Our college robotics workshop builds about ten small rovers a year for project groups. The groups use them to inspect plants and log air quality in greenhouses, corridors and dry courtyards. We need a four-wheel hobby rover with a camera, driven from a browser over Wi-Fi. It must show what lies ahead by day and in the dark, measure the distance to obstacles, find its position outdoors, and log gas, temperature, humidity and light.

Students change the circuit every term, so modules with 2.54 mm pins must come on and off without soldering. Picture and data must stay live while the drive is switched off. The drive uses two protected 18650 cells (18.6 x 68 mm), which we charge outside the rover. Anything else that needs charging must take our micro-B or USB-C leads. A jammed wheel must not burn the wiring. This is a cheap product, built and repaired at an ordinary workbench.

| Target | Value |
|---|---|
| Volume | 10 a year |
| Mass, ready to drive | 1.0 kg at most |
| Length x width x height, everything included | 220 x 210 x 270 mm at most |
| Turns round in a lane of | 300 mm |
| Ground clearance | 12 mm at least |
| Speed on a level floor | 0.4 m/s at least |
| Slope, on short carpet | 10 degrees |
| Run time | 1 h |
| Drive supply | 7.4 V nominal |
| Camera's line of sight above floor | 100 mm at least |
| Sideways push at the highest points | 5 N, nothing breaks |
| Solar top-up in full sun | 0.3 W at least |
| Air temperature | 5 to 35 °C, dry |

# The design

**Turning in 300 mm**

The lane settles the steering. A steered front axle with 30 degrees of lock, on a wheelbase of only 72 mm, swings its rear axle at 72 / tan 30° = 125 mm. Add 83 mm for half the width over the tyres and the circle is over 410 mm across. Skid steering turns on the spot, so I take four driven wheels, with each side's pair on one channel.

The price is scrub. At the 1 kg limit, with a grip of 0.8, a 72 mm wheelbase and a 140 mm track, each side must push 0.8 x 9.81 x 36 / 140 = 2.0 N. On a 65 mm tyre that is 1.0 N x 32.5 mm = 0.033 N m a wheel. The 10 degree slope, with 5 % rolling drag, takes 2.2 N, or 0.018 N m a wheel.

The common yellow 1:48 gear motor gives 0.02 N m rated and 0.08 N m stalled at 6 V. With both motors of a side stalled, the voltage drop in the driver and its sense resistors leaves each about 0.05 N m. The slope stays within the rating; the turn goes over it, for seconds at a time, but stays below the stall. Two driven wheels and a castor would need 0.036 N m each on the slope, well over the rating.

The wheel overhangs the gear case by 14.2 mm. With half the rover on one wheel, 5 N puts 71 N mm into the acetal shaft, and a side drag of 4 N at the floor adds 130 N mm: about 19 MPa across its flats. The case walls serve as the bearings.

**Motors upright on a flat spine**

Laid lengthways and facing each other, the motors reach 51 mm inward from each axle, so the wheelbase grows to 102 mm and the turning torque to about 0.046 N m, close to stall. Standing upright they allow 72 mm, which leaves 7 mm between the tyres.

The electronics need a supply of their own, and a flat lithium pouch cell makes a box 68 x 144 x 13 mm. I let that box be the chassis. A separate 3 mm acrylic plate of the same size would add 35 g and do nothing else. The box must be a closed section: two wheels on a side put 2 x 2.45 N x 36 mm = 176 N mm into it, and a single 1.2 mm nylon skin would let them lean by about 10 degrees. So the outside is a sleeve, open at the rear. A drawer slides in from there with the cell and the charging board. Two dowels on the sleeve pass through an acrylic pad into each gear case and set the wheels square; hot-melt glue holds them.

**Two supplies**

The two 18650 cells sit in a bought holder under the spine. Their current passes a rocker switch in a hood at the rear, then a resettable fuse, then an L298N bridge. The camera, controller, gas sensor and GPS draw 0.5 + 0.15 + 0.15 + 0.05 = 0.85 A at 5 V. The driver's 78M05 regulator is good for 0.5 A, and the drive switch would cut it off, so the 6000 mAh pouch feeds them through a USB lead.

The bridge drops about 2 V. At rated torque it passes 1.6 A and makes 3.2 W; a finned heat sink of about 17 K/W then runs 54 K above the air. Hot melt would soften beside it, so the driver board's two rear holes are screwed to posts on the sleeve and only the front two are glued. The same two screws hold a slotted guard round the heat sink. Each channel has its own resettable fuse beside the bridge, which holds 1.1 A cold and about 0.8 A warm. That carries short climbs and turns; a long climb is to be tested. The three fuses, the bridge's eight flyback diodes and the 78M05 aren't in the model yet and must be chosen and placed before release. A 0.2 ohm resistor at each of the bridge's two sense pins shows the controller that channel's current.

**A deck that students can rewire**

A soldered carrier board would be tidier, but the modules must swap without soldering. A solderless breadboard therefore stands on two acrylic rails and four 43 mm struts, with 10.6 mm of air between the heat sink and the breadboard's underside. The controller plugs in by one pin row. Its other row overhangs and takes sockets from below. The gas, temperature, humidity and light sensors plug in beside it.

The camera housing is 50 mm square. It leans on the breadboard's front end and on two 3 mm props, with the lens at 113 mm. Six infrared lamps are to shine through a black pane that passes infrared, and a baffle round the lens stops stray light. Their windows are drawn; the lamps themselves have yet to be added to their board. The range sensor stands on top. An 8 mm polycarbonate tube on the housing's side lifts the GPS antenna to 228 mm, above the jumper wires.

The solar module could lie over the breadboard, but it would block the students' hands. I put it on a 5 mm square post, which stands on a link between the two left motors. Its outer edge is 103 mm from the rover's middle, 20 mm beyond the left tyres, and that sets the overall width.

**Making ten**

No injection mould pays at this volume. The sleeve, drawer, hood, heat sink's guard, camera shell, camera face and rims are sintered PA12. This lets me add dowels, seats and snap pockets freely, but small fits need finishing: pilot holes are drilled and the rims' shaft sockets are milled. The frame is acrylic, laser-cut from sheet or sawn from bar and rod, with a post and a mast sawn from polycarbonate sheet and tube. It is joined with hot melt or a solvent cement that takes both plastics. The heat sink is sawn from stock extrusion. The pane is milled. The charging, driver and lamp boards are etched FR4. Only the natural-rubber tyres need a mould. Motors, cells, modules, switch and connectors are bought.

**Assembly and service**

The holder, hood and switch go under the sleeve first. Wheels are pressed on the loose motors with the inner shaft stub on an anvil, so no glue joint takes that force; then pads and motors go on the dowels. The driver follows, then the guard over its heat sink, and the leads are clamped while the terminals are open from above. Then come struts, rails, breadboard, modules, camera shell, range sensor, mast and the post frame. The camera front, the drawer and the 18650 cells go in last, so each comes out of a finished rover. The USB lead runs round the rover and is tacked at four points to keep it off the tyres.

**Check against the brief**

- Mass: met on an estimate of 0.90 kg; to be weighed.
- Size: met. About 185 mm long with the USB lead, 186 mm wide with the panel, 237 mm high.
- Turning: met. The panel's corner sweeps a circle of about 240 mm. The torque on carpet is to be tested.
- Clearance: met, 16.5 mm under the gear cases' lugs; the cell holder is at 23 mm.
- Speed: met by calculation. The bridge takes 2 V and the sense resistors 0.5 A x 0.2 ohm = 0.1 V. The motor's 200 rpm at 6 V becomes 177 at 5.3 V, less about 10 for rolling drag: 167 rpm x 204 mm = 0.57 m/s. With the cells down to 6 V it is 0.41 m/s, so that end is to be tested.
- Slope: torque met, 0.018 against 0.02 N m. Tipping is to be tested. I put the centre of gravity about 75 mm up, so 36 / 75 = 0.48 g rears the rover on the level and about 0.3 g on the slope. The controller therefore ramps the speed at 0.25 g at most, on the level too. Each channel draws about 0.8 A x 0.018 / 0.02 = 0.7 A there, close under the controller's limit and the warm fuse's 0.8 A, which the heat sink's guard lowers, so a long climb with the guard on is to be tested too.
- Run time: met by calculation. 2.6 Ah / 1.6 A = 1.6 h of drive at rated torque; 22 Wh at 85 % efficiency gives about 4 h of electronics.
- Drive supply: met, two cells in series, 7.4 V. The holder is drawn for 18.6 x 68 mm cells, which snap out to be charged.
- Line of sight: met, 113 mm.
- 5 N push: the mast sees 5 x 110 / 47 = 12 MPa and the post about 20 MPa, both below polycarbonate's yield of about 60 MPa. The glue joints are to be tested. The free rover tips first: at about 3 N from the side, and at 8.8 N x 36 / 236 = 1.3 N from the front or rear. A 5 N push thus throws it on its mast or panel, which brittle acrylic might not survive: so mast and post are polycarbonate, and the fall is to be tested too.
- Solar: met by calculation, 0.09 A x 4.5 V = 0.4 W into the breadboard's 5 V rail. It spares the pouch but doesn't charge it.
- Temperature: the heat sink reaches about 89 °C in 35 °C air; to be tested. That burns fingers, so a guard with 4 mm slots stands round it and closes over it with bars. It ends 9.2 mm under the breadboard's tape, which lets the camera's two jumper sockets pass. It warms the heat sink further: the test is with the guard on.
- Live data with the drive off, and USB charging: not shown yet. The pouch's supply bypasses the drive switch, and the box has micro-B and USB-C sockets, but the charging board still needs its charger, 5.2 V converter and fuse.
- Solderless modules: met. Soldered speaker leads would tie the camera module down, so it is bought with a two-pin socket for their plug. The range sensor and GPS board are held by hot melt, which must be peeled off.
- Jammed wheel: to be tested. The fuse trips only as the bridge warms it. I expect seconds to a minute or so, and some minutes for a slow fuse. But it is only sure to trip at about 2 x 0.8 = 1.6 A, and a stalled side draws about 1.4 A. So the controller reads each channel's current at the sense resistors and cuts a channel that stays over the rated 0.8 A for 5 s, which should outlast a turn.
- Volume: met, with one mould, for the tyres.
- Picture in the dark, ranging, position and air data: to be tested, the first once the lamps are in.
- Ordinary workbench: met for assembly, by pressing, screws, solder and glue; sintered, laser-cut and moulded parts must be ordered.
- Cost: not costed; the parts must be priced before release.

Some weak spots remain. At 0.5 A the pouch takes over 12 hours to charge. The breadboard sees only about 4.5 V after the lead and the controller's diode. That is too low for the gas sensor's 5 V heater and stays open: it needs a thicker lead and a feed past the diode. The circuits are open to dust and water, and jumpers can shake loose. Losing a current-sense jumper could hide a jam from the controller, so those two must be secured. There is no suspension, so on uneven ground one wheel may lift.

design.py (build123d, millimetres) builds the pieces and their assembly, and ends with product, the parts list, where each made piece names the folder of its shop programs. Its other words: bodies: what moves as one, the first standing still; joins: how the copies of a body hold; joints: a tree, each at 0 in the pose drawn; couples: gears, screws, belts and cables; rolls: how it runs on the floor; cables: drawn only; order: each copy with the way it comes from, and how far; show: about six seconds of the product at work; along: threaded on before the wire is fixed; yearly: how many are made in a year; spec: the ratings, loads, sizes and flows of such a product; drives: what moves each axis. Part 1 of 3:

FILE: design.py
"""Four-wheel skid-steer exploration rover. It faces -y; its left side is +x."""

import math
from functools import cache

from build123d import *


# Wheels
WHEELBASE = 72
TRACK = 140
TYRE_D = 65
TYRE_W = 26
TYRE_WALL = 2.5
BEAD_STRETCH = 0.025  # the beads are moulded this much under the rim's seat
CROWN_W = 17  # between the rounded shoulders
TREAD_DEPTH = 0.7
TREAD_BLOCKS = 25  # in each of four rows
BLOCK_L = 5.8
BLOCK_SLANT = 2.6  # of the two middle rows
MIDDLE_ROW = (0.6, 5.2)  # from the tyre's mid-plane
SHOULDER_ROW = (6.5, 11.3)
RIM_D = 51  # over the lips
RIM_W = 25
RIM_SEAT_D = 47.6
RIM_BORE = 45
RIM_LIP = 1.3
SPOKES = 5
SPOKE_TIP = 4.4
STAR_ROOT_R = 9
STAR_T = 4
STAR_TOP = (10.4, 8.4)  # at the dome and at the barrel, from the mid-plane
DOME_D = 15.5
DOME_H = 3
DIMPLE_R = 13.7
RIM_LEDGE = (42.6, 1, 5)  # a ring behind the spokes' tips: its bore, and its faces from the mid-plane
HUB_D = 9
HUB_ROOT_D = 14  # from the mid-plane to the star
HUB_PRESS = 0.08  # across the shaft's flats, in a milled socket: about 50 N on and off
HUB_RELIEF_D = 1.2  # in the socket's corners
AXLE_Z = TYRE_D / 2
CORNERS = {"front left": (1, -1, 15), "rear left": (1, 1, 26), "rear right": (-1, 1, 0), "front right": (-1, -1, 10)}  # side, end, angle of the first spoke

# TT gear motor: z along the output shaft from the inner face, x up to the motor
CASE_W = 22.5
CASE_T = 18.8
CASE_WALL = 1.2
CASE_NOSE = 11.2
CASE_TOP = 25.3
NECK_TOP = 35.5
NECK_T = 17.2
HOOK_AT = 29.5
MOUNT_HOLES = [(20.5, -8.75), (20.5, 8.75)]  # for M3; the spine's dowels enter them
MOUNT_HOLE_D = 3
CASE_SCREWS = [(16.8, -9.1), (16.8, 9.1)]
PEG_AT = 11
SHAFT_D = 5.4
SHAFT_FLAT = 3.7
SHAFT_OUT = 9
MODULE = 0.5
BACKLASH = 0.08
CROWN_STAGE = (9, 24)  # teeth of pinion and wheel
SPUR_STAGES = [(12, 36), (16, 32), (12, 36)]
GEAR_PIN_D = 2
GEAR_PIN_AT = MODULE * sum(SPUR_STAGES[0]) / 2
CROWN_Z = (5.3, 6.5, 12.2)  # underside, top of the wheel, top of the pinion
IDLER_Z = (8.2, 10.4, 14.6)
THIRD_Z = (12.4, 14.3, 17.4)
OUTPUT_Z = (14.8, 17.4)
MOTOR_AT = 23.5  # the can's front face
CAN_D = 20.2  # size 130 motor
CAN_FLAT = 15.1
CAN_L = 20
CAN_WALL = 0.5
CAP_L = 5
BUSH_D = 6
ROTOR_SHAFT_D = 2
TAB_SPACING = 10
STRAP_W = 6
STRAP_T = 0.7

# Power bank, the spine
BANK_W = 68
BANK_L = 144
BANK_T = 13
BANK_CORNER = 10
BANK_EDGE = 2.5
BANK_WALL = 1.6
BANK_SKIN = 1.2  # above and below
BANK_FRONT = -64
BANK_Z = 43
FASCIA = (54, 11.4)
FASCIA_PROUD = 0.4
BAND = 6.5  # between the two seams that run from the fascia round the sides
SEAM = (0.5, 0.3)  # wide and deep
DRAWER_CAP = 7  # the rear end, which comes out with the drawer
DRAWER_L = 122  # in front of the cap
DRAWER_T = 0.9
DRAWER_SCREWS = [(22, 61.6), (-22, 61.6)]
PLAY = 0.3  # between printed pieces
USB_A_X, MICRO_X, USB_C_X = -18, 0, 16
USB_A = (12, 4.5)  # USB type A plug shell
USB_A_MOUTH = (12.5, 5.12)  # USB type A receptacle, inside
USB_A_CONTACTS = (-3.5, -1, 1, 3.5)  # VBUS, D-, D+ and ground, from the left as one looks into its mouth
MICRO_B = (6.85, 1.8)  # USB micro-B plug shell
USB_C = (8.3, 2.5)  # USB type C plug shell
SOCKET_SKIN = 0.3
SOCKET_GRIP = 0.02  # a side, on the plug's shell
MOUTH_BACK = 0.6  # the sockets' mouths lie this far behind the fascia
WINDOW_LEAD_IN = 0.6  # on the inner side of their windows
BANK_BOARD = (60, 20, 1)
BANK_BOARD_Y = -52
BANK_BOARD_Z = 4  # above the bank's underside
BANK_BOARD_HOLES = [(-27, 6.5), (26.5, 6.5)]
BANK_BOARD_NOTCH = (13.7, 12)  # for the sunk USB-A socket
CHARGE_LAMP = (13.5, 8.2)
CELL_PADS = [(19, 7.5), (22, 7.5), (20.6, 4.8)]  # plus, minus and thermistor
POUCH = (60, 100, 8)  # 1.4 is left under it for its tape and a tenth of swelling
POUCH_Y = 14.5
PLUG_GRIP = (15, 7.5, 17)
PAD = (26, 16, 3)  # between the spine and each gear case
PAD_CORNER = 1.5
DOWEL_L = 8  # through the pad and into the gear case
SEAT_WALL = 0.8  # of the seats for the struts and props, under their glue
STRUT_SEAT_H = 1.2
PROP_SEAT_H = 2.2
BANK_TOP = BANK_Z + BANK_T
BANK_Y = BANK_FRONT + BANK_L / 2
SLEEVE_END = BANK_L / 2 - DRAWER_CAP
DRAWER_UNDER = BANK_T - BANK_SKIN - PLAY - DRAWER_T
CASE_X = BANK_W / 2 + PAD[2]

# Cell holder for two 18650 cells
HOLDER = (41, 77, 20)
HOLDER_SIDE_H = 14
HOLDER_END = 1.5
HOLDER_FRONT = -39
CELL_D, CELL_L = 18.6, 68  # 18650 with its protection board
EYELET_D = 7
SPRING_SEAT_D = 10
CELL_PITCH = 20
CELL_AXIS = 10.8  # from the holder's back
HOLDER_WIRE_HOLE = 3.1  # under the front eyelet
HOLDER_HOLES = [(10, -18), (-10, 18)]  # countersunk for M3, unused

# Main switch in its hood under the spine's rear end
SWITCH_L = 21  # rim length, in front of the panel
SWITCH_W = 15  # rim width
SWITCH_RIM = 2  # rim thickness
SWITCH_CUT_L = 19.2  # cut-out length
SWITCH_CUT_W = 13  # cut-out width
SWITCH_PANEL_MIN = 0.8  # thinnest panel
SWITCH_PANEL_MAX = 2.5  # thickest panel
SWITCH_DEPTH = 12.5  # body depth behind the panel's front, without the tabs
SWITCH_TILT = 10  # tilt of the rocker to either side
SWITCH_TAB_W = 4.8  # width of the push-on tabs
SWITCH_TAB_L = 7.5  # length of the tabs
SWITCH_TABS = [[0, 0], [7, 0]]  # tabs' places, x and y
HOOD = (26, 19, 14)
HOOD_WALL = 1.5

# Motor driver
DRIVER = 43
DRIVER_T = 1.6
DRIVER_HOLES = 37
DRIVER_HOLE_D = 3.2
LEAD_HOLE_D = 1  # for pins and wires
DRIVER_Y = -0.5
DRIVER_Z = 61
DRIVER_POST_D = 5.6  # under its two rear holes, where hot melt would soften
DRIVER_SCREW = (2.6, 8)  # tapping screw for plastics
DRIVER_PILOT = (2.1, 5)  # across and deep
TERMINAL_PITCH = 5
TERMINAL_H = 10
SUPPLY_TERMINAL = (-6.5, -17.3)
MOTOR_TERMINAL = (17.3, -6)  # mirrored on the right
LOGIC_HEADER = (10.2, -14.6)
SENSE_HEADER = (9, -6.5)
SENSE_RESISTORS = [(8.5, 2), (-8.5, 2)]
SINK = (23, 16, 30)  # 50 cm2, about 17 K/W
SINK_LIFT = 0.8  # its pins' collars hold it this far above the board
SINK_PINS = 17  # apart
SINK_PIN_HOLE = (1.5, 5)  # across and deep
SINK_FACE = 15.5  # where the bridge chip bears
SINK_BASE = 4
SINK_WING = 4
SINK_FINS = 6
FIN_T = 1.1
CHIP_SCREW_Z = 17.8  # Multiwatt 15 package
CHIP_ROWS = (9.58, 4.5)  # from its tab's back
CHIP_TAB = 1.6
SINK_SCREW_Z = CHIP_SCREW_Z - SINK_LIFT
WASHER = (3.2, 7, 0.5)  # DIN 137 M3
SINK_GUARD = (28, 22, 32.2)  # outside, and high: the camera's jumper sockets pass between it and the deck
GUARD_Y = 19
GUARD_WALL = 1.2
GUARD_FOOT = 2  # thick, under the heads of the driver's screws
GUARD_SLOT = (4, 10)  # wide and high, between bars of 2
GUARD_BAR_T = 1  # of the bars over the heat sink

# Breadboard deck
PITCH = 2.54
PIN = 0.64
BREADBOARD = (55, 82, 8.5)
BREADBOARD_TAPE = 1
BREADBOARD_Y = 1
BREADBOARD_TOP = 113.5
ROWS = 30
COLUMNS = [(1.5 + k) * PITCH for k in range(5)]  # on each side of the groove
RAILS = (21, 23.5)  # 5 V and ground
RAIL_COLUMNS = (6, 7, -6, -7)
CLIP_W = 1.7  # spring clips under the holes
ROW_CLIP_L = len(COLUMNS) * PITCH - 0.6
RAIL_CLIP_L = ROWS * PITCH
INERTIAL_AT = (-4, 3.5)  # column and middle row
GAS_AT = (-4, 26.5)
HUMIDITY_AT = (1, 20.5)
LIGHT_AT = (-5, 15.5)
RESISTORS_AT = [(-4, 17.5), (-2, 20.5), (-1, 23.5)]
ALARM_RESISTOR_AT = (-3, 26.5)
DIODE_AT = (5, 26.5)
CONTROLLER_AT = (5, 1)  # its first pin; the other row overhangs
BAR = 5  # square acrylic bar
DECK_RAIL_L = 84
DECK_RAIL_X = 24.5
DECK_Z = BREADBOARD_TOP - BREADBOARD[2] - BREADBOARD_TAPE - BAR
STRUT = 4
STRUT_T = 5
STRUT_FOOT_X = 30
STRUT_Y = 38
PROP_D = 3
LEFT_PROP = ((31.5, -44.5, 57), (26.7, -49.5, 96))
RIGHT_PROP = ((-27, -47, 57), (-21, -58, 81))
CONTROLLER = (28.5, 51.5, 1.6)
CONTROLLER_PINS = 15
CONTROLLER_ROWS = 10 * PITCH
CONTROLLER_NOSE = 4.7  # in front of the first pin
HEADER_H = 2.5
JUMPER_L = 14  # housing of a 2.54 mm jumper
JUMPER_PIN_L = 6
CRIMP = 1.3  # across its contact

# Camera: z forward from its face, y up
CAMERA = 50
CAMERA_DEPTH = 29
CAMERA_CORNER = 10.5
CAMERA_BACK_R = 9
CAMERA_WALL = 2
CAMERA_FRONT = -69
CAMERA_Z = 106
FACE_T = 2  # with its pane, in front of the shell
PANE_T = 1  # gloss black acrylic that is clear to infrared
PANE_EDGE = 1
FACE_BACK = -2.8
FACE_LIP = 3.3
MOUTH_LEAD_IN = 0.8
KEY = (9, 2, 1.5)  # a rib under the shell's top lets the face in one way only: off centre, wide and high
HOOK = (8, 1.2, 16.5)  # wide, thick and long
BARB = 0.8  # beyond the shell's inner wall
CATCH_Z = -14.2  # the edge that the barbs hold by
RELEASE_HOLE_D = 2
LAMP_RING = 14  # radius on which six infrared lamps stand round the lens
LAMP_ANGLE = 40  # between the three of each side
LAMP_WINDOW_D = 6
BAFFLE = (14, 17)  # keeps their light from the lens: inside and outside
LENS_Y = 7
TURRET = (21, 13.6, 5)  # root, tip, height
WINDOW_D = 10.6
STATUS_LAMP = (13, -16)
MICROPHONE_AT = (0, -5.5)
PINHOLE_D = 1.5  # over the status lamp and the microphone
MICROPHONE_HOLE_D = 0.8
STAND_SOCKET = (10, 3, -13)  # across, high, behind the face
LAMP_BOARD = (41, 1)
LAMP_BOARD_Z = -6.5
LAMP_SCREWS = [(15.5, 15.5), (-15.5, -15.5)]
LAMP_HEADER = (0, -15)
MAIN_BOARD = (38, 1.2)
MAIN_BOARD_Z = -15
MAIN_SCREWS = [(16, 0), (-16, 0)]
SPEAKER = (20, 4)
SPEAKER_AT = (3, -5)
CAMERA_INLET = (-12, -9)
SPEAKER_SOCKET = (-9, 0)  # on the main board's back
SOCKET_FLOOR = 0.6
SPEAKER_PLUG = (3.2, 2.3, 4.6)  # wide, high and long
PLUG_PITCH, PLUG_PIN = 1.25, 0.5
SCREW_D = 1.7  # tapping screws for plastics
SCREW_L = 5
SCREW_PILOT = 1.3
PILOT_DEPTH = 4.5
BOSS_D = 4
BOARD_HOLE_D = 2.2
BOSS_HOLE_D = BOSS_D + 1
LENS_HOLE_D = 15

# Its microphone
MIC_D = 6  # diameter of the can
MIC_H = 2.7  # height of the can, without terminals and cloth (0.2)
MIC_FELT = 4.4  # diameter of the dust cloth
MIC_PORT = 0.8  # sound hole under the cloth
MIC_PITCH = 2.54  # between the terminals
MIC_PAD = 1.3  # solder pad
MIC_PAD_T = 0.2  # how far the solder stands out behind
MIC_PIN_D = 0.4  # pin diameter (a capsule without pins: within the solder)
MIC_PIN_L = 2  # how far the pins stand out behind (without pins: the solder's height)

# Range sensor, mast and GPS
RANGE_BOARD = (45, 20, 1.6)
RANGE_Y = -62.5
TRANSDUCER = (16, 12)
TRANSDUCER_PITCH = 26
RANGE_HEADER_Y = 7  # where its sockets seat
MAST_D = 8
MAST_WALL = 2
MAST_NOSE = (6, 9, 0.6)  # its narrower lower end: across, long and edge radius
MAST_L = 140
MAST_Y = -59.5
MAST_Z = 88
GLUE_LINE = 0.3
MAST_X = CAMERA / 2 + GLUE_LINE + MAST_D / 2
GPS_BOARD = (37, 26, 1.2)
GPS_Y, GPS_Z = -44, 162.5
GPS_SOCKET = (-15, -6)
GPS_HEADER = (16.8, 1)
ANTENNA = (25, 8)

# Solar panel and its post. Post and mast bear about 10 N at their tops and the rover tips at 3: it is lifted by its spine
POST_X = CASE_X + CASE_T / 2
POST_Y = 23
LINK_L = 51  # between the two left motors' cans
LINK_TOP = 76
POST_TOP = 176.5
PANEL = (55, 70, 2.5)
PANEL_TILT = 7
PANEL_AT = (29, 3)  # from the post's top
PANEL_PADS = [(-3.5, -1), (4, 1), (24, 0)]
BEARER_L = 46
ARM_L = 30
ARM_Y = (-12, 15)
CLEAT_L = 8
STRIP_T = 3
BRACE = (47, 3.5, 48)  # long, wide, degrees from level
BRACE_FOOT = (-4, 72)
TIE_Z = 101

HUB_DEPTH = CASE_X + CASE_T + SHAFT_OUT - (TRACK - RIM_W) / 2
GROUNDED = (Align.CENTER, Align.CENTER, Align.MIN)
CUT = Mode.SUBTRACT


def slab(x0, x1, y0, y1, z0, z1, mode=Mode.ADD):
    with Locations(((x0 + x1) / 2, (y0 + y1) / 2, (z0 + z1) / 2)):
        Box(abs(x1 - x0), abs(y1 - y0), abs(z1 - z0), mode=mode)


def block(wide, long, z0, z1, at=(0, 0), mode=Mode.ADD):
    with Locations((*at, (z0 + z1) / 2)):
        Box(wide, long, abs(z1 - z0), mode=mode)


def disc(d, z0, z1, at=(0, 0), mode=Mode.ADD):
    with Locations((*at, (z0 + z1) / 2)):
        Cylinder(d / 2, abs(z1 - z0), mode=mode)


def rounded(wide, long, radius, z0, z1, at=(0, 0), mode=Mode.ADD):
    with BuildSketch(Plane.XY.offset(z0)) as outline:
        with Locations(at):
            RectangleRounded(wide, long, radius)
    extrude(outline.sketch, amount=z1 - z0, mode=mode)


def flatted(d, across, z0, z1, mode=Mode.ADD):
    """A round bar with two flats that face y."""
    with BuildSketch(Plane.XY.offset(z0)) as outline:
        Circle(d / 2)
        Rectangle(d + 1, across, mode=Mode.INTERSECT)
    extrude(outline.sketch, amount=z1 - z0, mode=mode)


def polar(radius, angle):
    return radius * math.cos(angle), radius * math.sin(angle)


def in_line(count, pitch=PITCH):
    return [(k - (count - 1) / 2) * pitch for k in range(count)]


# ---------------------------------------------------------------- wheels


def tyre_skin(under):
    """The tyre's section out to the tread's face, or to so far under it."""
    crown, side, lip = TYRE_D / 2 - under, TYRE_W / 2, RIM_D / 2
    shoulder = math.sqrt(crown**2 - CROWN_W**2 / 4)
    with BuildSketch(Plane.XZ) as section:
        with BuildLine():
            ThreePointArc((shoulder, -CROWN_W / 2), (crown, 0), (shoulder, CROWN_W / 2))
            for way in (1, -1):
                ThreePointArc((shoulder, way * CROWN_W / 2), (shoulder - 1.8 + under / 3, way * (side - 1.3)), (lip + 1.2, way * side))
                Line((lip + 1.2, way * side), (lip, way * RIM_W / 2))
            Line((lip, RIM_W / 2), (lip, -RIM_W / 2))
        make_face()
    return section.sketch


def tyre_hollow():
    """The room between the beads and through them."""
    flank, crown = RIM_W / 2 - RIM_LIP - TYRE_WALL, TYRE_D / 2 - TREAD_DEPTH - TYRE_WALL
    with BuildPart() as hollow:
        with BuildSketch(Plane.XZ):
            with BuildLine():
                ThreePointArc((crown - 1, -7.5), (crown, 0), (crown - 1, 7.5))
                for way in (1, -1):
                    ThreePointArc((crown - 1, way * 7.5), (crown - 2.2, way * 9), (RIM_D / 2 + 0.3, way * flank))
                    Line((RIM_D / 2 + 0.3, way * flank), (0, way * flank))
                Line((0, flank), (0, -flank))
            make_face()
        revolve(axis=Axis.Z)
        disc(RIM_SEAT_D * (1 - BEAD_STRETCH), -0.75 * TYRE_W, 0.75 * TYRE_W)
    return hollow.part


def make_tyre():
    bead = RIM_W / 2 - RIM_LIP
    near, far = MIDDLE_ROW
    with BuildPart() as blocks:
        with BuildSketch(Plane.YZ.offset(RIM_D / 2 + 2.5)):
            Polygon((BLOCK_SLANT - BLOCK_L / 2, near), (BLOCK_SLANT + BLOCK_L / 2, near), (BLOCK_L / 2, far), (-BLOCK_L / 2, far), align=None)
            with Locations((0, sum(SHOULDER_ROW) / 2)):
                Rectangle(BLOCK_L, SHOULDER_ROW[1] - SHOULDER_ROW[0])
            mirror(about=Plane.XZ)
        extrude(amount=6, dir=(1, 0, 0))
        revolve(tyre_skin(0), Axis.Z, mode=Mode.INTERSECT)
        revolve(tyre_skin(TREAD_DEPTH + 0.4), Axis.Z, mode=CUT)
    with BuildPart() as tyre:
        revolve(tyre_skin(TREAD_DEPTH), Axis.Z)
        disc(RIM_D, -bead, bead)
        add(tyre_hollow(), mode=CUT)
        with PolarLocations(0, TREAD_BLOCKS):
            add(blocks.part)
    return tyre.part


def make_rim():
    edge, lip, seat, bore = RIM_W / 2, RIM_D / 2, RIM_SEAT_D / 2, RIM_BORE / 2
    high, low = STAR_TOP
    ledge, ledge_back, ledge_front = RIM_LEDGE
    with BuildPart() as star:
        with BuildSketch(Plane.XZ):
            Polygon((0, high - STAR_T), (DOME_D / 2, high - STAR_T), (seat - 0.5, low - STAR_T), (seat - 0.5, low), (DOME_D / 2, high), (0, high), align=None)
        revolve(axis=Axis.Z)
        with BuildSketch() as spokes:
            corners = []
            for k in range(SPOKES):
                turn = 2 * math.pi * k / SPOKES
                half = SPOKE_TIP / 2 / bore * 0.8
                corners += [polar(seat, turn - half), polar(seat, turn + half), polar(STAR_ROOT_R, turn + math.pi / SPOKES)]
            Polygon(*corners, align=None)
            fillet([v for v in spokes.vertices() if math.hypot(v.X, v.Y) < bore], 5)
        extrude(amount=edge, mode=Mode.INTERSECT)
        under_face = lambda p: high - (high - low) * (math.hypot(p.X, p.Y) - DOME_D / 2) / (seat - DOME_D / 2) - p.Z
        fillet([e for e in star.edges() if e.geom_type not in (GeomType.CIRCLE, GeomType.LINE) and under_face(e.center()) < 1], 1.1)
    with BuildPart() as rim:
        with BuildSketch(Plane.XZ) as barrel:
            Polygon((bore, -edge), (lip, -edge), (lip, RIM_LIP - edge), (seat, RIM_LIP - edge), (seat, edge - RIM_LIP),
                    (lip, edge - RIM_LIP), (lip, edge), (bore + 1.2, edge), (bore + 1, edge - 1), (bore, edge - 1.3),
                    (bore, ledge_front), (ledge / 2, ledge_front), (ledge / 2, ledge_back), (bore, ledge_back), align=None)
            fillet([v for v in barrel.vertices() if abs(v.Y) > edge - 0.01], 0.5)
        revolve(axis=Axis.Z)
        for way in (1, -1):  # ribs behind the tyre's beads
            inside = edge - RIM_LIP - TYRE_WALL
            with BuildSketch(Plane.XZ):
                with Locations((seat + 0.3, way * (inside - 0.6))):
                    Rectangle(1.8, 1.2)
            revolve(axis=Axis.Z)
        add(star.part)
        with BuildSketch(Plane.XZ):  # centre dome
            with BuildLine():
                TangentArc((0, high + DOME_H), (DOME_D / 2 - 0.3, high + 0.8), tangent=(1, 0))
                Polyline((DOME_D / 2 - 0.3, high + 0.8), (DOME_D / 2, high - 0.2), (0, high - 0.2), (0, high + DOME_H))
            make_face()
        revolve(axis=Axis.Z)
        disc(HUB_D, -edge, high - 1)
        disc(HUB_ROOT_D, 0, high - 1)
        with PolarLocations(0, SPOKES):
            slab(HUB_D / 2 - 1, bore + 0.5, -0.7, 0.7, 0, low - 1.5)  # rib behind each spoke
        with PolarLocations(DIMPLE_R, SPOKES):
            with Locations((0, 0, high - 0.2)):
                Sphere(1.1, mode=CUT)
        flatted(SHAFT_D, SHAFT_FLAT - HUB_PRESS, -edge, HUB_DEPTH - edge, mode=CUT)  # TT motor shaft, two flats; it stops on the socket's floor
        chamfer(min(rim.faces().filter_by(Plane.XY).group_by(Axis.Z)[0], key=lambda f: f.area).inner_wires()[0].edges(), 0.5)
        with GridLocations(math.sqrt(SHAFT_D**2 - SHAFT_FLAT**2), SHAFT_FLAT, 2, 2):
            disc(HUB_RELIEF_D, -edge, HUB_DEPTH - edge, mode=CUT)
    return rim.part


# ---------------------------------------------------------------- TT gear motor, bought as a unit


def spur(teeth, z0, z1, phase=0.0):
    """Involute teeth of 20 degrees; phase is the first tooth's place in pitches."""
    pressure = math.radians(20)
    pitch_r = MODULE * teeth / 2
    base, tip, root = pitch_r * math.cos(pressure), pitch_r + 0.9 * MODULE, pitch_r - 1.25 * MODULE
    involute = lambda a: math.tan(a) - a
    half = lambda r: (math.pi * MODULE / 2 - BACKLASH / 2) / (2 * pitch_r) + involute(pressure) - involute(math.acos(min(1, base / r)))
    flank = (max(root, base), pitch_r, tip)
    edges = []
    for k in range(teeth):
        middle, following = (2 * math.pi * (k + phase + n) / teeth for n in (0, 1))
        for way in (1, -1):
            edges.append(Edge.make_three_point_arc(*[polar(r, middle + way * half(r)) for r in flank]))
            if root < base:
                edges.append(Edge.make_line(polar(root, middle + way * half(root)), polar(base, middle + way * half(base))))
        edges.append(Edge.make_line(polar(tip, middle - half(tip)), polar(tip, middle + half(tip))))
        edges.append(Edge.make_line(polar(root, middle + half(root)), polar(root, following - half(root))))
    extrude(Pos(0, 0, z0) * Face(Wire(edges)), amount=z1 - z0, dir=(0, 0, 1))


def motor_frame():
    return Plane((MOTOR_AT, 0, CASE_T / 2), x_dir=(0, 1, 0), z_dir=(-1, 0, 0)).location


@cache
def gear_case():
    inside = CASE_T - CASE_WALL
    with BuildPart() as pocket:
        flatted(CAN_D, CAN_FLAT, 0, -CAN_L)
        disc(BUSH_D, 0, 2)
    with BuildPart() as neck:
        flatted(CASE_W - 0.3, NECK_T, MOTOR_AT - CASE_TOP, MOTOR_AT - NECK_TOP)
    with BuildPart() as case:
        slab(-CASE_NOSE, CASE_TOP, -CASE_W / 2, CASE_W / 2, 0, CASE_T)
        fillet(case.edges().filter_by(Axis.Z).group_by(Axis.X)[0], 5)
        fillet(case.faces().filter_by(Plane.XY).edges(), 0.6)
        add(motor_frame() * neck.part)
        slab(HOOK_AT - 1.2, HOOK_AT + 1.2, -1.4, 1.4, 0, CASE_T)  # hooks for the strap
        rounded(6, 5, 1.5, CASE_T / 2 - 1.4, CASE_T / 2 + 1.4, (-CASE_NOSE - 1.8, 0))  # lug
        disc(2, 0, CASE_T, (-CASE_NOSE - 2.4, 0), CUT)
        disc(4, CASE_T, CASE_T + 2, (PEG_AT, 0))
        front_wall = MOTOR_AT - 1.6
        rounded(front_wall + CASE_NOSE - CASE_WALL, CASE_W - 2 * CASE_WALL, 3.8, CASE_WALL, inside, ((front_wall - CASE_NOSE + CASE_WALL) / 2, 0), CUT)
        disc(8.6, CASE_WALL, IDLER_Z[0] - 0.2)  # the long bush of the output shaft
        disc(5, CASE_WALL, CROWN_Z[0] - 0.2, (GEAR_PIN_AT, 0))
        for at in MOUNT_HOLES:
            disc(4.6, CASE_WALL, inside, at)
            disc(MOUNT_HOLE_D, 0, CASE_T, at, CUT)
        for at in CASE_SCREWS:
            disc(3.2, CASE_WALL, inside, at)
            disc(SCREW_D, CASE_T - 14, CASE_T, at, CUT)
            disc(3.3, inside, CASE_T, at, CUT)
        disc(SHAFT_D + 0.1, 0, CASE_T, mode=CUT)
        disc(GEAR_PIN_D, 0.5, CASE_T - 0.5, (GEAR_PIN_AT, 0), CUT)
        add(motor_frame() * pocket.part, mode=CUT)
    return case.part


def case_half(keep):
    with BuildPart() as half:
        add(gear_case())
        split(bisect_by=Plane.XY.offset(CASE_T / 2), keep=keep)
    return half.part


def make_inner_case():
    return case_half(Keep.BOTTOM)


def make_outer_case():
    return case_half(Keep.TOP)


def tapping_screw(length, head=3.2, head_h=1.4, d=SCREW_D, point=1.4):
    with BuildPart() as screw:
        disc(head, 0, head_h)
        fillet(screw.edges().sort_by(Axis.Z)[-1], 0.5)
        disc(d, 0, point - length)
        with Locations((0, 0, -length)):
            Cone(0.15, d / 2, point, align=GROUNDED)
        block(1.8, 0.4, 0.5, head_h, mode=CUT)
        block(0.4, 1.8, 0.5, head_h, mode=CUT)
    return screw.part


def make_case_screw():
    return tapping_screw(12, head_h=CASE_WALL)


def make_tapping_screw():
    return tapping_screw(SCREW_L)


def make_driver_screw():
    d, length = DRIVER_SCREW
    return tapping_screw(length, head=4.9, head_h=2.2, d=d, point=2.1)


def make_gear_pin():
    with BuildPart() as pin:
        disc(GEAR_PIN_D, 0.5, CASE_T - 0.5)
        chamfer(pin.edges().filter_by(GeomType.CIRCLE), 0.2)
    return pin.part


def make_output_shaft():
    with BuildPart() as shaft:
        disc(SHAFT_D, -SHAFT_OUT, CASE_T + SHAFT_OUT)
        chamfer(shaft.edges().filter_by(GeomType.CIRCLE), 0.3)
        for way in (1, -1):
            for z0, z1 in ((-SHAFT_OUT, -0.5), (CASE_T + 0.5, CASE_T + SHAFT_OUT)):
                slab(-SHAFT_D, SHAFT_D, way * SHAFT_FLAT / 2, way * SHAFT_D, z0, z1, CUT)
        spur(SPUR_STAGES[2][1], *OUTPUT_Z)
        disc(1.8, -SHAFT_OUT, -3, mode=CUT)
        disc(1.8, CASE_T + 3, CASE_T + SHAFT_OUT, mode=CUT)
    return shaft.part


def compound_gear(wheel, pinion, levels, bore):
    with BuildPart() as gear:
        spur(wheel, levels[0], levels[1])
        spur(pinion, levels[1], levels[2], 0.5)
        disc(bore + 0.1, levels[0], levels[2], mode=CUT)
    return gear.part


def make_third_gear():
    return compound_gear(SPUR_STAGES[1][1], SPUR_STAGES[2][0], THIRD_Z, GEAR_PIN_D)


def make_idler_gear():
    return compound_gear(SPUR_STAGES[0][1], SPUR_STAGES[1][0], IDLER_Z, SHAFT_D)


def make_crown_gear():
    under, face, top = CROWN_Z
    radius = MODULE * CROWN_STAGE[1] / 2
    with BuildPart() as tooth:
        with BuildSketch(Plane.YZ.offset(radius - 0.4)):
            Polygon((-0.5, face), (0.5, face), (0.12, face + 1.1), (-0.12, face + 1.1), align=None)
        extrude(amount=1)
    with BuildPart() as gear:
        disc(2 * radius + 1.4, under, face)
        with PolarLocations(0, CROWN_STAGE[1], 180 / CROWN_STAGE[1]):
            add(tooth.part)
        spur(SPUR_STAGES[0][0], face, top, 0.5)
        disc(GEAR_PIN_D + 0.1, under, top, mode=CUT)
    return gear.part


def make_motor_pinion():
    with BuildPart() as pinion:
        spur(CROWN_STAGE[0], 2.8, 6.8, CROWN_STAGE[0] / 4)
        disc(ROTOR_SHAFT_D, 0, 8, mode=CUT)
    return pinion.part


@cache
def make_motor_can():
    with BuildPart() as can:
        flatted(CAN_D, CAN_FLAT, 0, -CAN_L)
        flatted(CAN_D - 2 * CAN_WALL, CAN_FLAT - 2 * CAN_WALL, -CAN_WALL, -CAN_L, mode=CUT)
        disc(BUSH_D, 0, 1.6)
        disc(ROTOR_SHAFT_D + 0.06, -1, 2, mode=CUT)
        for y in (-2.2, 2.2):  # slits beside the tongues that hold the cap
            block(CAN_D + 1, 0.8, -CAN_L, 2 - CAN_L, (0, y), CUT)
    return can.part


def make_motor_magnet():
    with BuildPart() as magnet:
        flatted(CAN_D - 2 * CAN_WALL, 12, -2.5, -15)
        disc(13.6, 0, -CAN_L, mode=CUT)
        split(bisect_by=Plane.YZ)
    return magnet.part


def make_motor_rotor():
    with BuildPart() as rotor:
        disc(12.8, -4.5, -13)  # three poles
        disc(10.6, -4.5, -13, mode=CUT)
        with PolarLocations(0, 3):
            slab(0, 5.6, -1, 1, -4.5, -13)
            slab(1.8, 4.4, -2.7, 2.7, -2.5, -15)  # winding
            slab(-5, -7, -0.8, 0.8, -4, -14, CUT)
        disc(4, -CAN_WALL - 0.2, -CAN_L - CAP_L + 1.4)  # spacer and commutator
        disc(ROTOR_SHAFT_D, 6.8, -CAN_L - CAP_L - 2.3)
    return rotor.part


@cache
def make_motor_brushes():
    with BuildPart() as brushes:
        for way in (1, -1):
            slab(way * 2, way * 2.2, -2, 4.5, -CAN_L - 1, -CAN_L - 3)
            slab(way * 2, way * TAB_SPACING / 2, 4.3, 4.5, -CAN_L - 1, -CAN_L - 3)
            slab(way * (TAB_SPACING / 2 - 0.15), way * (TAB_SPACING / 2 + 0.15), 4.3, CAN_FLAT / 2 + 2, -CAN_L - 1, -CAN_L - 3)  # solder tab
    return brushes.part


@cache
def make_motor_cap():
    end = -CAN_L - CAP_L
    with BuildPart() as cap:
        flatted(CAN_D, CAN_FLAT, -CAN_L, end)
        fillet(cap.faces().sort_by(Axis.Z)[0].edges(), 1.8)
        flatted(CAN_D - 3, CAN_FLAT - 3, -CAN_L, end + 1.2, mode=CUT)
        disc(BUSH_D, end, end - 1.8)
        disc(ROTOR_SHAFT_D + 0.06, end + 2, end - 2, mode=CUT)
        for way in (1, -1):
            block(1, 3.6, -CAN_L - 1.4, end, (way * CAN_D / 2, 0), CUT)
        add(make_motor_brushes(), mode=CUT)
    return cap.part


@cache
def make_motor_strap():
    start, end = MOTOR_AT - CASE_TOP - 0.7, -CAN_L - CAP_L
    with BuildPart() as strap:
        for skin, mode in ((STRAP_T, Mode.ADD), (0, CUT)):
            with BuildSketch(Plane.YZ) as band:
                with Locations((0, start)):
                    Rectangle(NECK_T + 2 * skin, start - end + skin, align=(Align.CENTER, Align.MAX))
                fillet(band.vertices().group_by(Axis.Y)[0], 3.5 + skin)
            extrude(amount=STRAP_W / 2, both=True, mode=mode)
        disc(BUSH_D + 3, end, end - STRAP_T)
        disc(BUSH_D + 0.2, end, end - 2, mode=CUT)
        block(3, CASE_T + 1, MOTOR_AT - HOOK_AT + 1.2, MOTOR_AT - HOOK_AT - 2.5, mode=CUT)
    return strap.part


def pad_holes():
    return [(y, AXLE_Z + x - BANK_Z - PAD[1] / 2) for x, y in MOUNT_HOLES]


def make_motor_pad():
    with BuildPart() as pad:
        rounded(PAD[0], PAD[1], PAD_CORNER, 0, PAD[2])
        with Locations(*pad_holes()):
            disc(MOUNT_HOLE_D, 0, PAD[2], mode=CUT)
    return pad.part


# ---------------------------------------------------------------- power bank: origin under its middle


def socket_outline(kind, more=0.0):
    """A USB plug's section, larger all round by more."""
    wide, high = kind[0] + 2 * more, kind[1] + 2 * more
    with BuildSketch() as outline:
        if kind == MICRO_B:
            Polygon((-wide / 2, high / 2), (-wide / 2, 0), (0.8 - wide / 2, -high / 2), (wide / 2 - 0.8, -high / 2), (wide / 2, 0), (wide / 2, high / 2), align=None)
            fillet(outline.vertices(), 0.3)
        else:
            RectangleRounded(wide, high, high / 2 - 0.05 if kind == USB_C else 0.3 + more)
    return outline.sketch


def socket_mouth(kind):
    """The inside of the receptacle for a plug."""
    return USB_A_MOUTH if kind == USB_A else kind


def socket_height(kind):
    """Of a socket's middle above its board; the USB-A socket is sunk to lie level with the others."""
    return (USB_C if kind == USB_A else kind)[1] / 2 + SOCKET_SKIN


@cache
def bank_body():
    with BuildPart() as body:
        rounded(BANK_W, BANK_L - FASCIA_PROUD, BANK_CORNER, 0, BANK_T, (0, FASCIA_PROUD / 2))
        fillet(body.faces().filter_by(Plane.XY).edges(), BANK_EDGE)
        for z in in_line(2, BAND):
            with BuildSketch(Plane.XY.offset(BANK_T / 2 + z)):
                with Locations((0, FASCIA_PROUD / 2)):
                    Rectangle(2 * BANK_W, 2 * BANK_L)
                    RectangleRounded(BANK_W - 2 * SEAM[1], BANK_L - FASCIA_PROUD - 2 * SEAM[1], BANK_CORNER - SEAM[1], mode=CUT)
            extrude(amount=SEAM[0] / 2, both=True, mode=CUT)
        with BuildSketch(Plane.XZ.offset(BANK_L / 2)):
            with Locations((0, BANK_T / 2)):
                SlotOverall(*FASCIA)
        extrude(amount=-3)
        chamfer(body.faces().sort_by(Axis.Y)[0].edges(), 0.3)
    return body.part


def bank_hollow(inset, z0, z1, front, rear):
    """A room that follows the walls at so much inside them."""
    with BuildPart() as room:
        rounded(BANK_W - 2 * inset, rear - front, BANK_CORNER - inset, z0, z1, (0, (front + rear) / 2))
        fillet(room.faces().filter_by(Plane.XY).edges(), 1.2)
    return room.part


def on_bank_board(at):
    return at[0], at[1] + BANK_BOARD_Y - BANK_Y


def drawer_pilots():
    return [(*on_bank_board(at), BANK_BOARD_Z + BANK_BOARD[2]) for at in BANK_BOARD_HOLES] + [(*at, BANK_SKIN) for at in DRAWER_SCREWS]


def driver_posts():
    """The tops of the two posts."""
    return [(x, DRIVER_Y + DRIVER_HOLES / 2 - BANK_Y, DRIVER_Z - BANK_Z) for x in in_line(2, DRIVER_HOLES)]


@cache
def strut_seat():
    """Origin at the strut's foot."""
    with BuildPart() as seat:
        rounded(STRUT + 2 * (PLAY + SEAT_WALL), STRUT_T + 2 * (PLAY + SEAT_WALL), SEAT_WALL, -1, STRUT_SEAT_H)
    return seat.part


@cache
def prop_seat():
    """Origin at the prop's foot."""
    with BuildPart() as seat:
        disc(PROP_D + PLAY + 2 * SEAT_WALL, -2.5, PROP_SEAT_H)
    return seat.part


def make_bank_sleeve():
    """A closed section, so that its two skins carry the wheels' moments; open at the rear."""
    front, home = -BANK_L / 2, bank.inverse()
    wall = front + FASCIA_PROUD + BANK_WALL
    with BuildPart() as dowel:
        disc(MOUNT_HOLE_D - PLAY, -1, DOWEL_L)
        chamfer(dowel.edges().sort_by(Axis.Z)[-1], 0.5)
    with BuildPart() as sleeve:
        add(bank_body())
        with Locations(*[home * foot for foot in strut_feet]):
            add(strut_seat())
            block(STRUT + 2 * PLAY, STRUT_T + 2 * PLAY, 0, STRUT_SEAT_H, mode=CUT)
        with Locations(*[home * along(ends) for ends in (LEFT_PROP, RIGHT_PROP)]):
            add(prop_seat())
            disc(PROP_D + PLAY, 0, PROP_SEAT_H, mode=CUT)
        slab(-BANK_W / 2, BANK_W / 2, -BANK_L, SLEEVE_END, 0, 2 * BANK_T, Mode.INTERSECT)
        with Locations(*[home * pad * Pos(*at) for pad in pads for at in pad_holes()]):
            add(dowel.part)
        add(bank_hollow(BANK_WALL, BANK_SKIN, BANK_T - BANK_SKIN, wall, BANK_L), mode=CUT)
        chamfer(sleeve.faces().sort_by(Axis.Y)[-1].inner_wires()[0].edges(), 0.3)
        with BuildSketch(Plane.XZ.offset(-front)):
            with Locations((0, BANK_T / 2)):
                SlotOverall(FASCIA[0] - 3, FASCIA[1] - 3)
        extrude(amount=-0.3, mode=CUT)
        for kind, x in ((USB_A, USB_A_X), (MICRO_B, MICRO_X), (USB_C, USB_C_X)):
            mouth = Plane.XZ.offset(-front) * Pos(x, BANK_BOARD_Z + BANK_BOARD[2] + socket_height(kind))
            extrude(mouth * socket_outline(socket_mouth(kind), SOCKET_SKIN + PLAY), amount=3, dir=(0, 1, 0), mode=CUT)
        inner_face = min(sleeve.faces().filter_by(Plane.XZ), key=lambda face: abs(face.center().Y - wall))
        chamfer([edge for window in inner_face.inner_wires() for edge in window.edges()], WINDOW_LEAD_IN)
        for at in DRAWER_SCREWS:
            disc(BOARD_HOLE_D, 0, BANK_SKIN, at, CUT)
        disc(2.5, BANK_T / 2, BANK_T, on_bank_board(CHARGE_LAMP), CUT)  # over the charge lamp
        for x, y, top in driver_posts():
            disc(DRIVER_POST_D, BANK_T, top, (x, y))
            disc(DRIVER_PILOT[0], top - DRIVER_PILOT[1], top, (x, y), CUT)
    return sleeve.part


def make_bank_drawer():
    """Two rails under a plate that carries the cell and the board, and the rear cap."""
    nose, inset = SLEEVE_END - DRAWER_L, BANK_WALL + PLAY
    with BuildPart() as cap:
        add(bank_body())
        slab(-BANK_W, BANK_W, -BANK_L, SLEEVE_END, 0, BANK_T, CUT)
    with BuildPart() as drawer:
        add(bank_hollow(inset, BANK_SKIN, DRAWER_UNDER + DRAWER_T, -BANK_L, BANK_L))
        slab(-BANK_W, BANK_W, nose, SLEEVE_END, 0, BANK_T, Mode.INTERSECT)
        chamfer(drawer.faces().sort_by(Axis.Y)[0].edges(), 0.5)
        block(BANK_W - 2 * (inset + BANK_WALL), BANK_L, 0, DRAWER_UNDER, mode=CUT)
        add(cap.part)
        add(bank_hollow(inset + BANK_WALL + 0.2, 2 * BANK_SKIN, DRAWER_UNDER - 0.2, 0, BANK_L / 2 - BANK_WALL), mode=CUT)
        for x, y, seat in drawer_pilots():
            disc(BOSS_D + 0.6, seat, DRAWER_UNDER, (x, y))
            disc(SCREW_PILOT, seat, seat + PILOT_DEPTH, (x, y), CUT)
        disc(3, DRAWER_UNDER, BANK_T, on_bank_board(CHARGE_LAMP), CUT)
    return drawer.part


def bank_board_outline():
    right, back = BANK_BOARD[0] / 2, BANK_BOARD[1] / 2
    near, far, deep = USB_A_X + BANK_BOARD_NOTCH[0] / 2, USB_A_X - BANK_BOARD_NOTCH[0] / 2, BANK_BOARD_NOTCH[1] - back
    return [(-right, back), (-right, 5 - back), (far, 5 - back), (far, deep), (near, deep), (near, 0.2 - back), (right - 5, 0.2 - back), (right, 5 - back), (right, back)]


def make_bank_board():
    with BuildPart() as board:
        with BuildSketch() as outline:
            Polygon(*bank_board_outline(), align=None)
            fillet(outline.vertices(), 0.6)
            with Locations(*BANK_BOARD_HOLES):
                Circle(BOARD_HOLE_D / 2, mode=CUT)
            with Locations(*CELL_PADS):
                Circle(LEAD_HOLE_D / 2, mode=CUT)
        extrude(amount=BANK_BOARD[2])
    return board.part


def usb_socket(kind, deep):
    """Origin on the board under the mouth, which faces -y."""
    mouth = Plane.XZ * Pos(0, socket_height(kind))
    with BuildPart() as socket:
        extrude(mouth * socket_outline(socket_mouth(kind), SOCKET_SKIN), amount=deep, dir=(0, 1, 0))
        extrude(mouth * socket_outline(socket_mouth(kind)), amount=deep - 1.2, dir=(0, 1, 0), mode=CUT)
        lift, thick = {USB_A: (1, 1.8), MICRO_B: (0.3, 0.6), USB_C: (0, 0.7)}[kind]
        with BuildSketch(mouth * Pos(0, 0, -deep / 2)):
            add(socket_outline(socket_mouth(kind), SOCKET_SKIN / 2))
            add(socket_outline(kind, -SOCKET_GRIP), mode=CUT)
        extrude(amount=deep / 4, both=True)
        slab(0.8 - kind[0] / 2, kind[0] / 2 - 0.8, 0.8, deep - 1, socket_height(kind) + lift - thick / 2, socket_height(kind) + lift + thick / 2)  # tongue
        if kind == USB_A:
            for x in USB_A_CONTACTS:
                slab(x - 0.4, x + 0.4, deep - 0.5, deep + 2.5, 0, 0.3)
            for way in (1, -1):  # solder wings
                slab(way * USB_A_MOUTH[0] / 2, way * (USB_A_MOUTH[0] / 2 + 3), 8, 11, 0, 0.3)
    return socket.part


def make_usb_a_socket():
    return usb_socket(USB_A, 13)


def make_micro_socket():
    return usb_socket(MICRO_B, 5.6)


def make_usb_c_socket():
    return usb_socket(USB_C, 6.8)


def make_pouch_cell():
    with BuildPart() as cell:
        block(POUCH[0], POUCH[1], 0, POUCH[2])
        fillet(cell.edges(), 1.5)
    return cell.part


def make_cell_protection():
    with BuildPart() as board:
        block(POUCH[0] - 12, 3.5, 2, POUCH[2] - 2, (0, -POUCH[1] / 2 - 1.75))
    return board.part


def plug_shell(kind, long):
    """z = 0 at the grip's front, the shell points to +z."""
    with BuildPart() as shell:
        extrude(socket_outline(kind), amount=long)
        lift, thick = {USB_A: (1, 1.9), MICRO_B: (0.3, 0.7)}[kind]
        block(kind[0] - 1.2, thick, 0.5, long, (0, lift), CUT)
    return shell.part


def plug_grip(wide, high, long, relief):
    with BuildPart() as grip:
        rounded(wide, high, 2.2, 0, -long)
        fillet(grip.faces().sort_by(Axis.Z)[0].edges(), 1.5)
        with Locations((0, 0, -long - relief)):
            Cone(2.4, high / 2 - 0.4, relief, align=GROUNDED)
        for k in range(1, int(relief / 2)):  # grooves of the strain relief
            with Locations((0, 0, -long - 2 * k)):
                Torus(high / 2 - 0.3 - (high / 2 - 2.8) * 2 * k / relief, 0.5, mode=CUT)
    return grip.part


def make_usb_a_shell():
    return plug_shell(USB_A, 12)


def make_usb_a_grip():
    return plug_grip(*PLUG_GRIP, 10)


def make_micro_shell():
    return plug_shell(MICRO_B, 5.4)


def make_micro_grip():
    return plug_grip(10.6, 7, 17, 6)


# ---------------------------------------------------------------- cell holder: z = 0 on its back


def make_holder_tray():
    wide, long, high = HOLDER
    inside = long / 2 - HOLDER_END
    with BuildPart() as tray:
        block(wide, long, 0, high)
        fillet(tray.edges().filter_by(Axis.Y).group_by(Axis.Z)[-1], 4)
        fillet(tray.faces().filter_by(Plane.XZ).edges(), 0.8)
        block(wide + 1, 2 * inside - 3, HOLDER_SIDE_H, high, mode=CUT)
        for x in in_line(2, CELL_PITCH):
            with Locations(Location((x, 0, CELL_AXIS), (90, 0, 0))):
                Cylinder(CELL_D / 2 + 0.05, 2 * inside, mode=CUT)
                Cylinder(1.5, long, mode=CUT)
                for way in (1, -1):
                    disc(9, way * (long / 2 - 0.3), way * long / 2, mode=CUT)
            for way in (1, -1):  # the cradles grip in the middle only
                slab(x - CELL_D / 2, x + CELL_D / 2, way * 20, way * inside, CELL_AXIS, high, CUT)
        block(0.6, 0.6, 2, high - 5, (0, -long / 2), CUT)
        with Locations(Location((CELL_PITCH / 2, -inside, CELL_AXIS + HOLDER_WIRE_HOLE), (90, 0, 0))):
            disc(1, 0, HOLDER_END, mode=CUT)
        for at in HOLDER_HOLES:
            disc(3.2, 0, 2, at, CUT)
            with Locations((*at, 0.6)):
                Cone(1.6, 3.1, 1.5, align=GROUNDED, mode=CUT)
        slab(-CELL_PITCH / 2, CELL_PITCH / 2, -inside, 0.5 - inside, CELL_AXIS - 1.6, high, CUT)  # slot for the series link
    return tray.part


def make_holder_eyelet():
    """z = 0 on the end wall's inner face."""
    with BuildPart() as eyelet:
        disc(EYELET_D, 0, 0.8)
        disc(3, 0, 0.3 - HOLDER_END)
        with Locations((0, 0, 0.3 - HOLDER_END - 0.5)):
            Torus(1.7, 0.55)
        disc(2.2, 0.4, -3, mode=CUT)
    return eyelet.part


def make_holder_spring():
    fitted = HOLDER[1] - 2 * HOLDER_END - CELL_L - 0.8
    with BuildPart() as spring:
        with BuildSketch(Plane.XZ):  # conical coil
            Polygon((4.4, 0), (5.2, 0), (3.2, fitted + 0.3), (2.4, fitted + 0.3), align=None)
        revolve(axis=Axis.Z)
        disc(SPRING_SEAT_D, 0, 0.4)
        disc(3, 0, 0.3 - HOLDER_END)
        disc(4, 0.3 - HOLDER_END, -HOLDER_END - 0.2)
        disc(2, 1, -3, mode=CUT)
    return spring.part


def make_holder_link():
    """Joins the front eyelet to the front spring; origin at the eyelet."""
    with BuildPart() as link:
        slab(0, CELL_PITCH, -1.5, 1.5, 0, 0.3)
        disc(EYELET_D, 0, 1, mode=CUT)
        disc(SPRING_SEAT_D, 0, 1, (CELL_PITCH, 0), CUT)
    return link.part


def make_cell():
    with BuildPart() as cell:
        disc(CELL_D, 0, CELL_L - 1.2)
        chamfer(cell.edges().filter_by(GeomType.CIRCLE), 0.4)
        disc(6.6, 0, CELL_L)
    return cell.part


# ---------------------------------------------------------------- main switch: z = 0 on its panel's front


def make_switch_hood():
    wide, high, deep = HOOD
    with BuildPart() as hood:
        rounded(wide, high, 2, 0, -deep)
        chamfer(hood.faces().sort_by(Axis.Z)[-1].edges(), 0.5)
        rounded(wide - 2 * HOOD_WALL, high - 2 * HOOD_WALL, 0.5, -HOOD_WALL, -deep, mode=CUT)
        block(SWITCH_CUT_L, SWITCH_CUT_W, 0, -HOOD_WALL, mode=CUT)
    return hood.part

def make_switch_housing():
    with BuildPart() as housing:
        with Locations((0, 0, SWITCH_RIM / 2)):
            Box(SWITCH_L, SWITCH_W, SWITCH_RIM)
        fillet(housing.edges().filter_by(Axis.Z), 1)
        chamfer(housing.faces().sort_by(Axis.Z)[-1].edges(), 0.5)
        with Locations((0, 0, -SWITCH_DEPTH / 2)):
            Box(SWITCH_CUT_L - 0.3, SWITCH_CUT_W - 0.3, SWITCH_DEPTH)
        with BuildSketch(Plane.XZ):  # snap wedges at both ends; their slopes take every panel thickness
            end = SWITCH_CUT_L / 2 - 0.2
            Polygon((end, -SWITCH_PANEL_MIN), (end + 0.75, -SWITCH_PANEL_MAX - 0.4), (end, -SWITCH_DEPTH * 0.65), align=None)
            mirror(about=Plane.YZ)
        extrude(amount=SWITCH_CUT_W * 0.22, both=True)
        with Locations((0, 0, -2.5 - SWITCH_L / 10)):  # well for the rocker
            Box(SWITCH_CUT_L - 2.3, SWITCH_CUT_W - 1.7, SWITCH_L, align=(Align.CENTER, Align.CENTER, Align.MIN), mode=Mode.SUBTRACT)
        with Locations(Location((0, 0, SWITCH_RIM / 2), (90, 0, 0))):
            Cylinder(0.65, SWITCH_CUT_W - 0.8, mode=Mode.SUBTRACT)  # the rocker's pivots snap in here
        with Locations(*[(x, y, -SWITCH_DEPTH - SWITCH_TAB_L / 2) for x, y in SWITCH_TABS]):
            Box(0.8, SWITCH_TAB_W, SWITCH_TAB_L)
        with Locations(*[Location((x, y, -SWITCH_DEPTH - SWITCH_TAB_L * 0.6), (0, 90, 0)) for x, y in SWITCH_TABS]):
            Cylinder(SWITCH_TAB_W / 7, 2, mode=Mode.SUBTRACT)
    return housing.part


def make_switch_rocker():
    r, slope = SWITCH_CUT_L / 2 - 1.3, math.tan(math.radians(SWITCH_TILT))
    top = SWITCH_RIM / 2 + 0.3  # height of the V's bottom above the pivot
    with BuildPart() as level:
        with BuildSketch(Plane.XZ):
            Circle(r)
            Polygon((0, top), (r, top + r * slope), (r, -2), (-r, -2), (-r, top + r * slope), align=None, mode=Mode.INTERSECT)
        extrude(amount=SWITCH_CUT_W / 2 - 1, both=True)
        with Locations(Location((0, 0, 0), (90, 0, 0))):
            Cylinder(0.6, SWITCH_CUT_W - 0.9)
        with BuildSketch(Plane(Location((0.55 * r, 0, top + 0.55 * r * slope), (0, -SWITCH_TILT, 0)))):
            Rectangle(r * 0.4, 0.6)  # I: on
        extrude(amount=-0.2, mode=Mode.SUBTRACT)
        with BuildSketch(Plane(Location((-0.55 * r, 0, top + 0.55 * r * slope), (0, SWITCH_TILT, 0)))):
            Circle(r * 0.2)  # O: off
            Circle(r * 0.2 - 0.5, mode=Mode.SUBTRACT)
        extrude(amount=-0.2, mode=Mode.SUBTRACT)
    with BuildPart() as rocker:
        with Locations(Location((0, 0, SWITCH_RIM / 2), (0, -SWITCH_TILT, 0))):
            add(level.part)
    return rocker.part


# ---------------------------------------------------------------- motor driver: origin under the board's middle


def terminal_places():
    """Poles, and the place of the supply, left and right terminal blocks, whose wires enter from -y."""
    x, y = MOTOR_TERMINAL
    return [(3, Location((*SUPPLY_TERMINAL, DRIVER_T))), (2, Location((x, y, DRIVER_T), 90)), (2, Location((-x, y, DRIVER_T), -90))]


def chip_pins():
    return [(x, SINK_FACE - CHIP_ROWS[k % 2]) for k, x in enumerate(in_line(15, PITCH / 2))]


def sink_pins():
    return [(x, SINK_FACE + SINK_BASE / 2) for x in in_line(2, SINK_PINS)]


def make_driver_board():
    with BuildPart() as board:
        rounded(DRIVER, DRIVER, 1, 0, DRIVER_T)
        with GridLocations(DRIVER_HOLES, DRIVER_HOLES, 2, 2):
            disc(DRIVER_HOLE_D, 0, DRIVER_T, mode=CUT)
        with Locations(*[place * Pos(x, 0) for poles, place in terminal_places() for x in in_line(poles, TERMINAL_PITCH)]):
            disc(1.3, 0, -DRIVER_T, mode=CUT)
        with Locations(*chip_pins(), *[(LOGIC_HEADER[0] + x, LOGIC_HEADER[1]) for x in in_line(6)], *[(SENSE_HEADER[0] + x, SENSE_HEADER[1]) for x in in_line(2)]):
            disc(LEAD_HOLE_D, 0, DRIVER_T, mode=CUT)
        with Locations(*sink_pins()):
            disc(SINK_PIN_HOLE[0], 0, DRIVER_T, mode=CUT)
    return board.part


def terminal_housing(poles):
    with BuildPart() as housing:
        with BuildSketch(Plane.YZ):
            Polygon((-4, 0), (3.6, 0), (3.6, 6.4), (3.2, TERMINAL_H), (-2.6, TERMINAL_H), (-4, 6.4), align=None)
        extrude(amount=poles * TERMINAL_PITCH / 2, both=True)
        with GridLocations(TERMINAL_PITCH, 1, poles, 1):
            slab(-1.9, 1.9, -4, 2.4, 1.2, 6.2, CUT)
            disc(3.8, 6, TERMINAL_H, mode=CUT)
            disc(1, 0, 2, mode=CUT)
    return housing.part


def make_terminal_clamp():
    with BuildPart() as clamp:
        block(3.8, 4.8, 1.2, 6.2)
        block(2.8, 5, 1.8, 5.2, mode=CUT)
        disc(LEAD_HOLE_D, -3.8, 1.5)
        disc(3.6, 6.2, 8.6)
        block(4, 0.6, 7.8, 8.6, mode=CUT)
    return clamp.part


def make_supply_terminal():
    return terminal_housing(3)


def make_motor_terminal():
    return terminal_housing(2)


def header_strip(count):
    with BuildPart() as strip:
        block(count * PITCH, HEADER_H, 0, HEADER_H)
        with GridLocations(PITCH, 1, count, 1):
            block(PIN, PIN, 0, HEADER_H, mode=CUT)
    return strip.part


def header_pin(above, below):
    with BuildPart() as pin:
        block(PIN, PIN, -below, HEADER_H + above)
    return pin.part


def pin_header(count, above, below):
    with BuildPart() as header:
        add(header_strip(count))
        with GridLocations(PITCH, 1, count, 1):
            add(header_pin(above, below))
    return header.part


def make_logic_header():
    return header_strip(6)


def make_logic_pin():
    return header_pin(JUMPER_PIN_L, 3)


def make_sense_header():
    return header_strip(2)


def make_sense_resistor():
    with BuildPart() as resistor:
        block(6.3, 3.2, 0, 0.6)
    return resistor.part


def make_bridge_chip():
    """Origin on the board's top."""
    with BuildPart() as chip:
        slab(-10, 10, SINK_FACE - CHIP_TAB, SINK_FACE, 3.3, CHIP_SCREW_Z + 2.8)
        chamfer(chip.edges().filter_by(Axis.Y).group_by(Axis.Z)[-1], 2.5)
        slab(-10, 10, SINK_FACE - 4.8, SINK_FACE - CHIP_TAB, 3.3, 14)
        with Locations(Location((0, SINK_FACE, CHIP_SCREW_Z), (90, 0, 0))):
            Cylinder(1.85, 4, mode=CUT)
        for x, y in chip_pins():
            block(0.7, 0.5, -3, 3.8, (x, y))
            slab(x - 0.35, x + 0.35, y, SINK_FACE - 4, 3.3, 3.8)
    return chip.part


def sink_outline():
    """The extruded section; y = 0 is the face that the chip bears on."""
    half, tips = SINK[0] / 2, SINK[1] - SINK_WING
    points = [(-half, -SINK_WING), (FIN_T - half, -SINK_WING), (FIN_T - half, 0), (half - FIN_T, 0), (half - FIN_T, -SINK_WING), (half, -SINK_WING)]
    for x in in_line(SINK_FINS, (SINK[0] - FIN_T) / (SINK_FINS - 1))[::-1]:
        points += [(x + FIN_T / 2, SINK_BASE), (x + FIN_T / 2, tips), (x - FIN_T / 2, tips), (x - FIN_T / 2, SINK_BASE)]
    return points[:6] + points[7:-1]


def make_heat_sink():
    with BuildPart() as sink:
        with BuildSketch():
            Polygon(*sink_outline(), align=None)
        extrude(amount=SINK[2])
        with Locations(Location((0, SINK_BASE / 2, SINK_SCREW_Z), (90, 0, 0))):
            Cylinder(1.5, SINK_BASE, mode=CUT)  # M3
        for x, y in sink_pins():
            disc(SINK_PIN_HOLE[0], 0, SINK_PIN_HOLE[1], (x, y - SINK_FACE), CUT)
    return sink.part


def make_sink_pin():
    """z = 0 on the board's top."""
    d, deep = SINK_PIN_HOLE
    with BuildPart() as pin:
        disc(d + 0.08, SINK_LIFT, SINK_LIFT + deep - 1)  # knurled
        disc(d - 0.2, 0, -3.5)
        disc(d + 0.9, 0, SINK_LIFT)
        ends = pin.edges().filter_by(GeomType.CIRCLE).sort_by(Axis.Z)
        chamfer([ends[0], ends[-1]], 0.3)
    return pin.part


def make_sink_screw():
    with BuildPart() as screw:
        disc(5.6, 0, 2.4)
        fillet(screw.edges().sort_by(Axis.Z)[-1], 1.2)
        disc(3, 0, -6)
        block(3, 0.7, 0.9, 2.4, mode=CUT)
        block(0.7, 3, 0.9, 2.4, mode=CUT)
    return screw.part
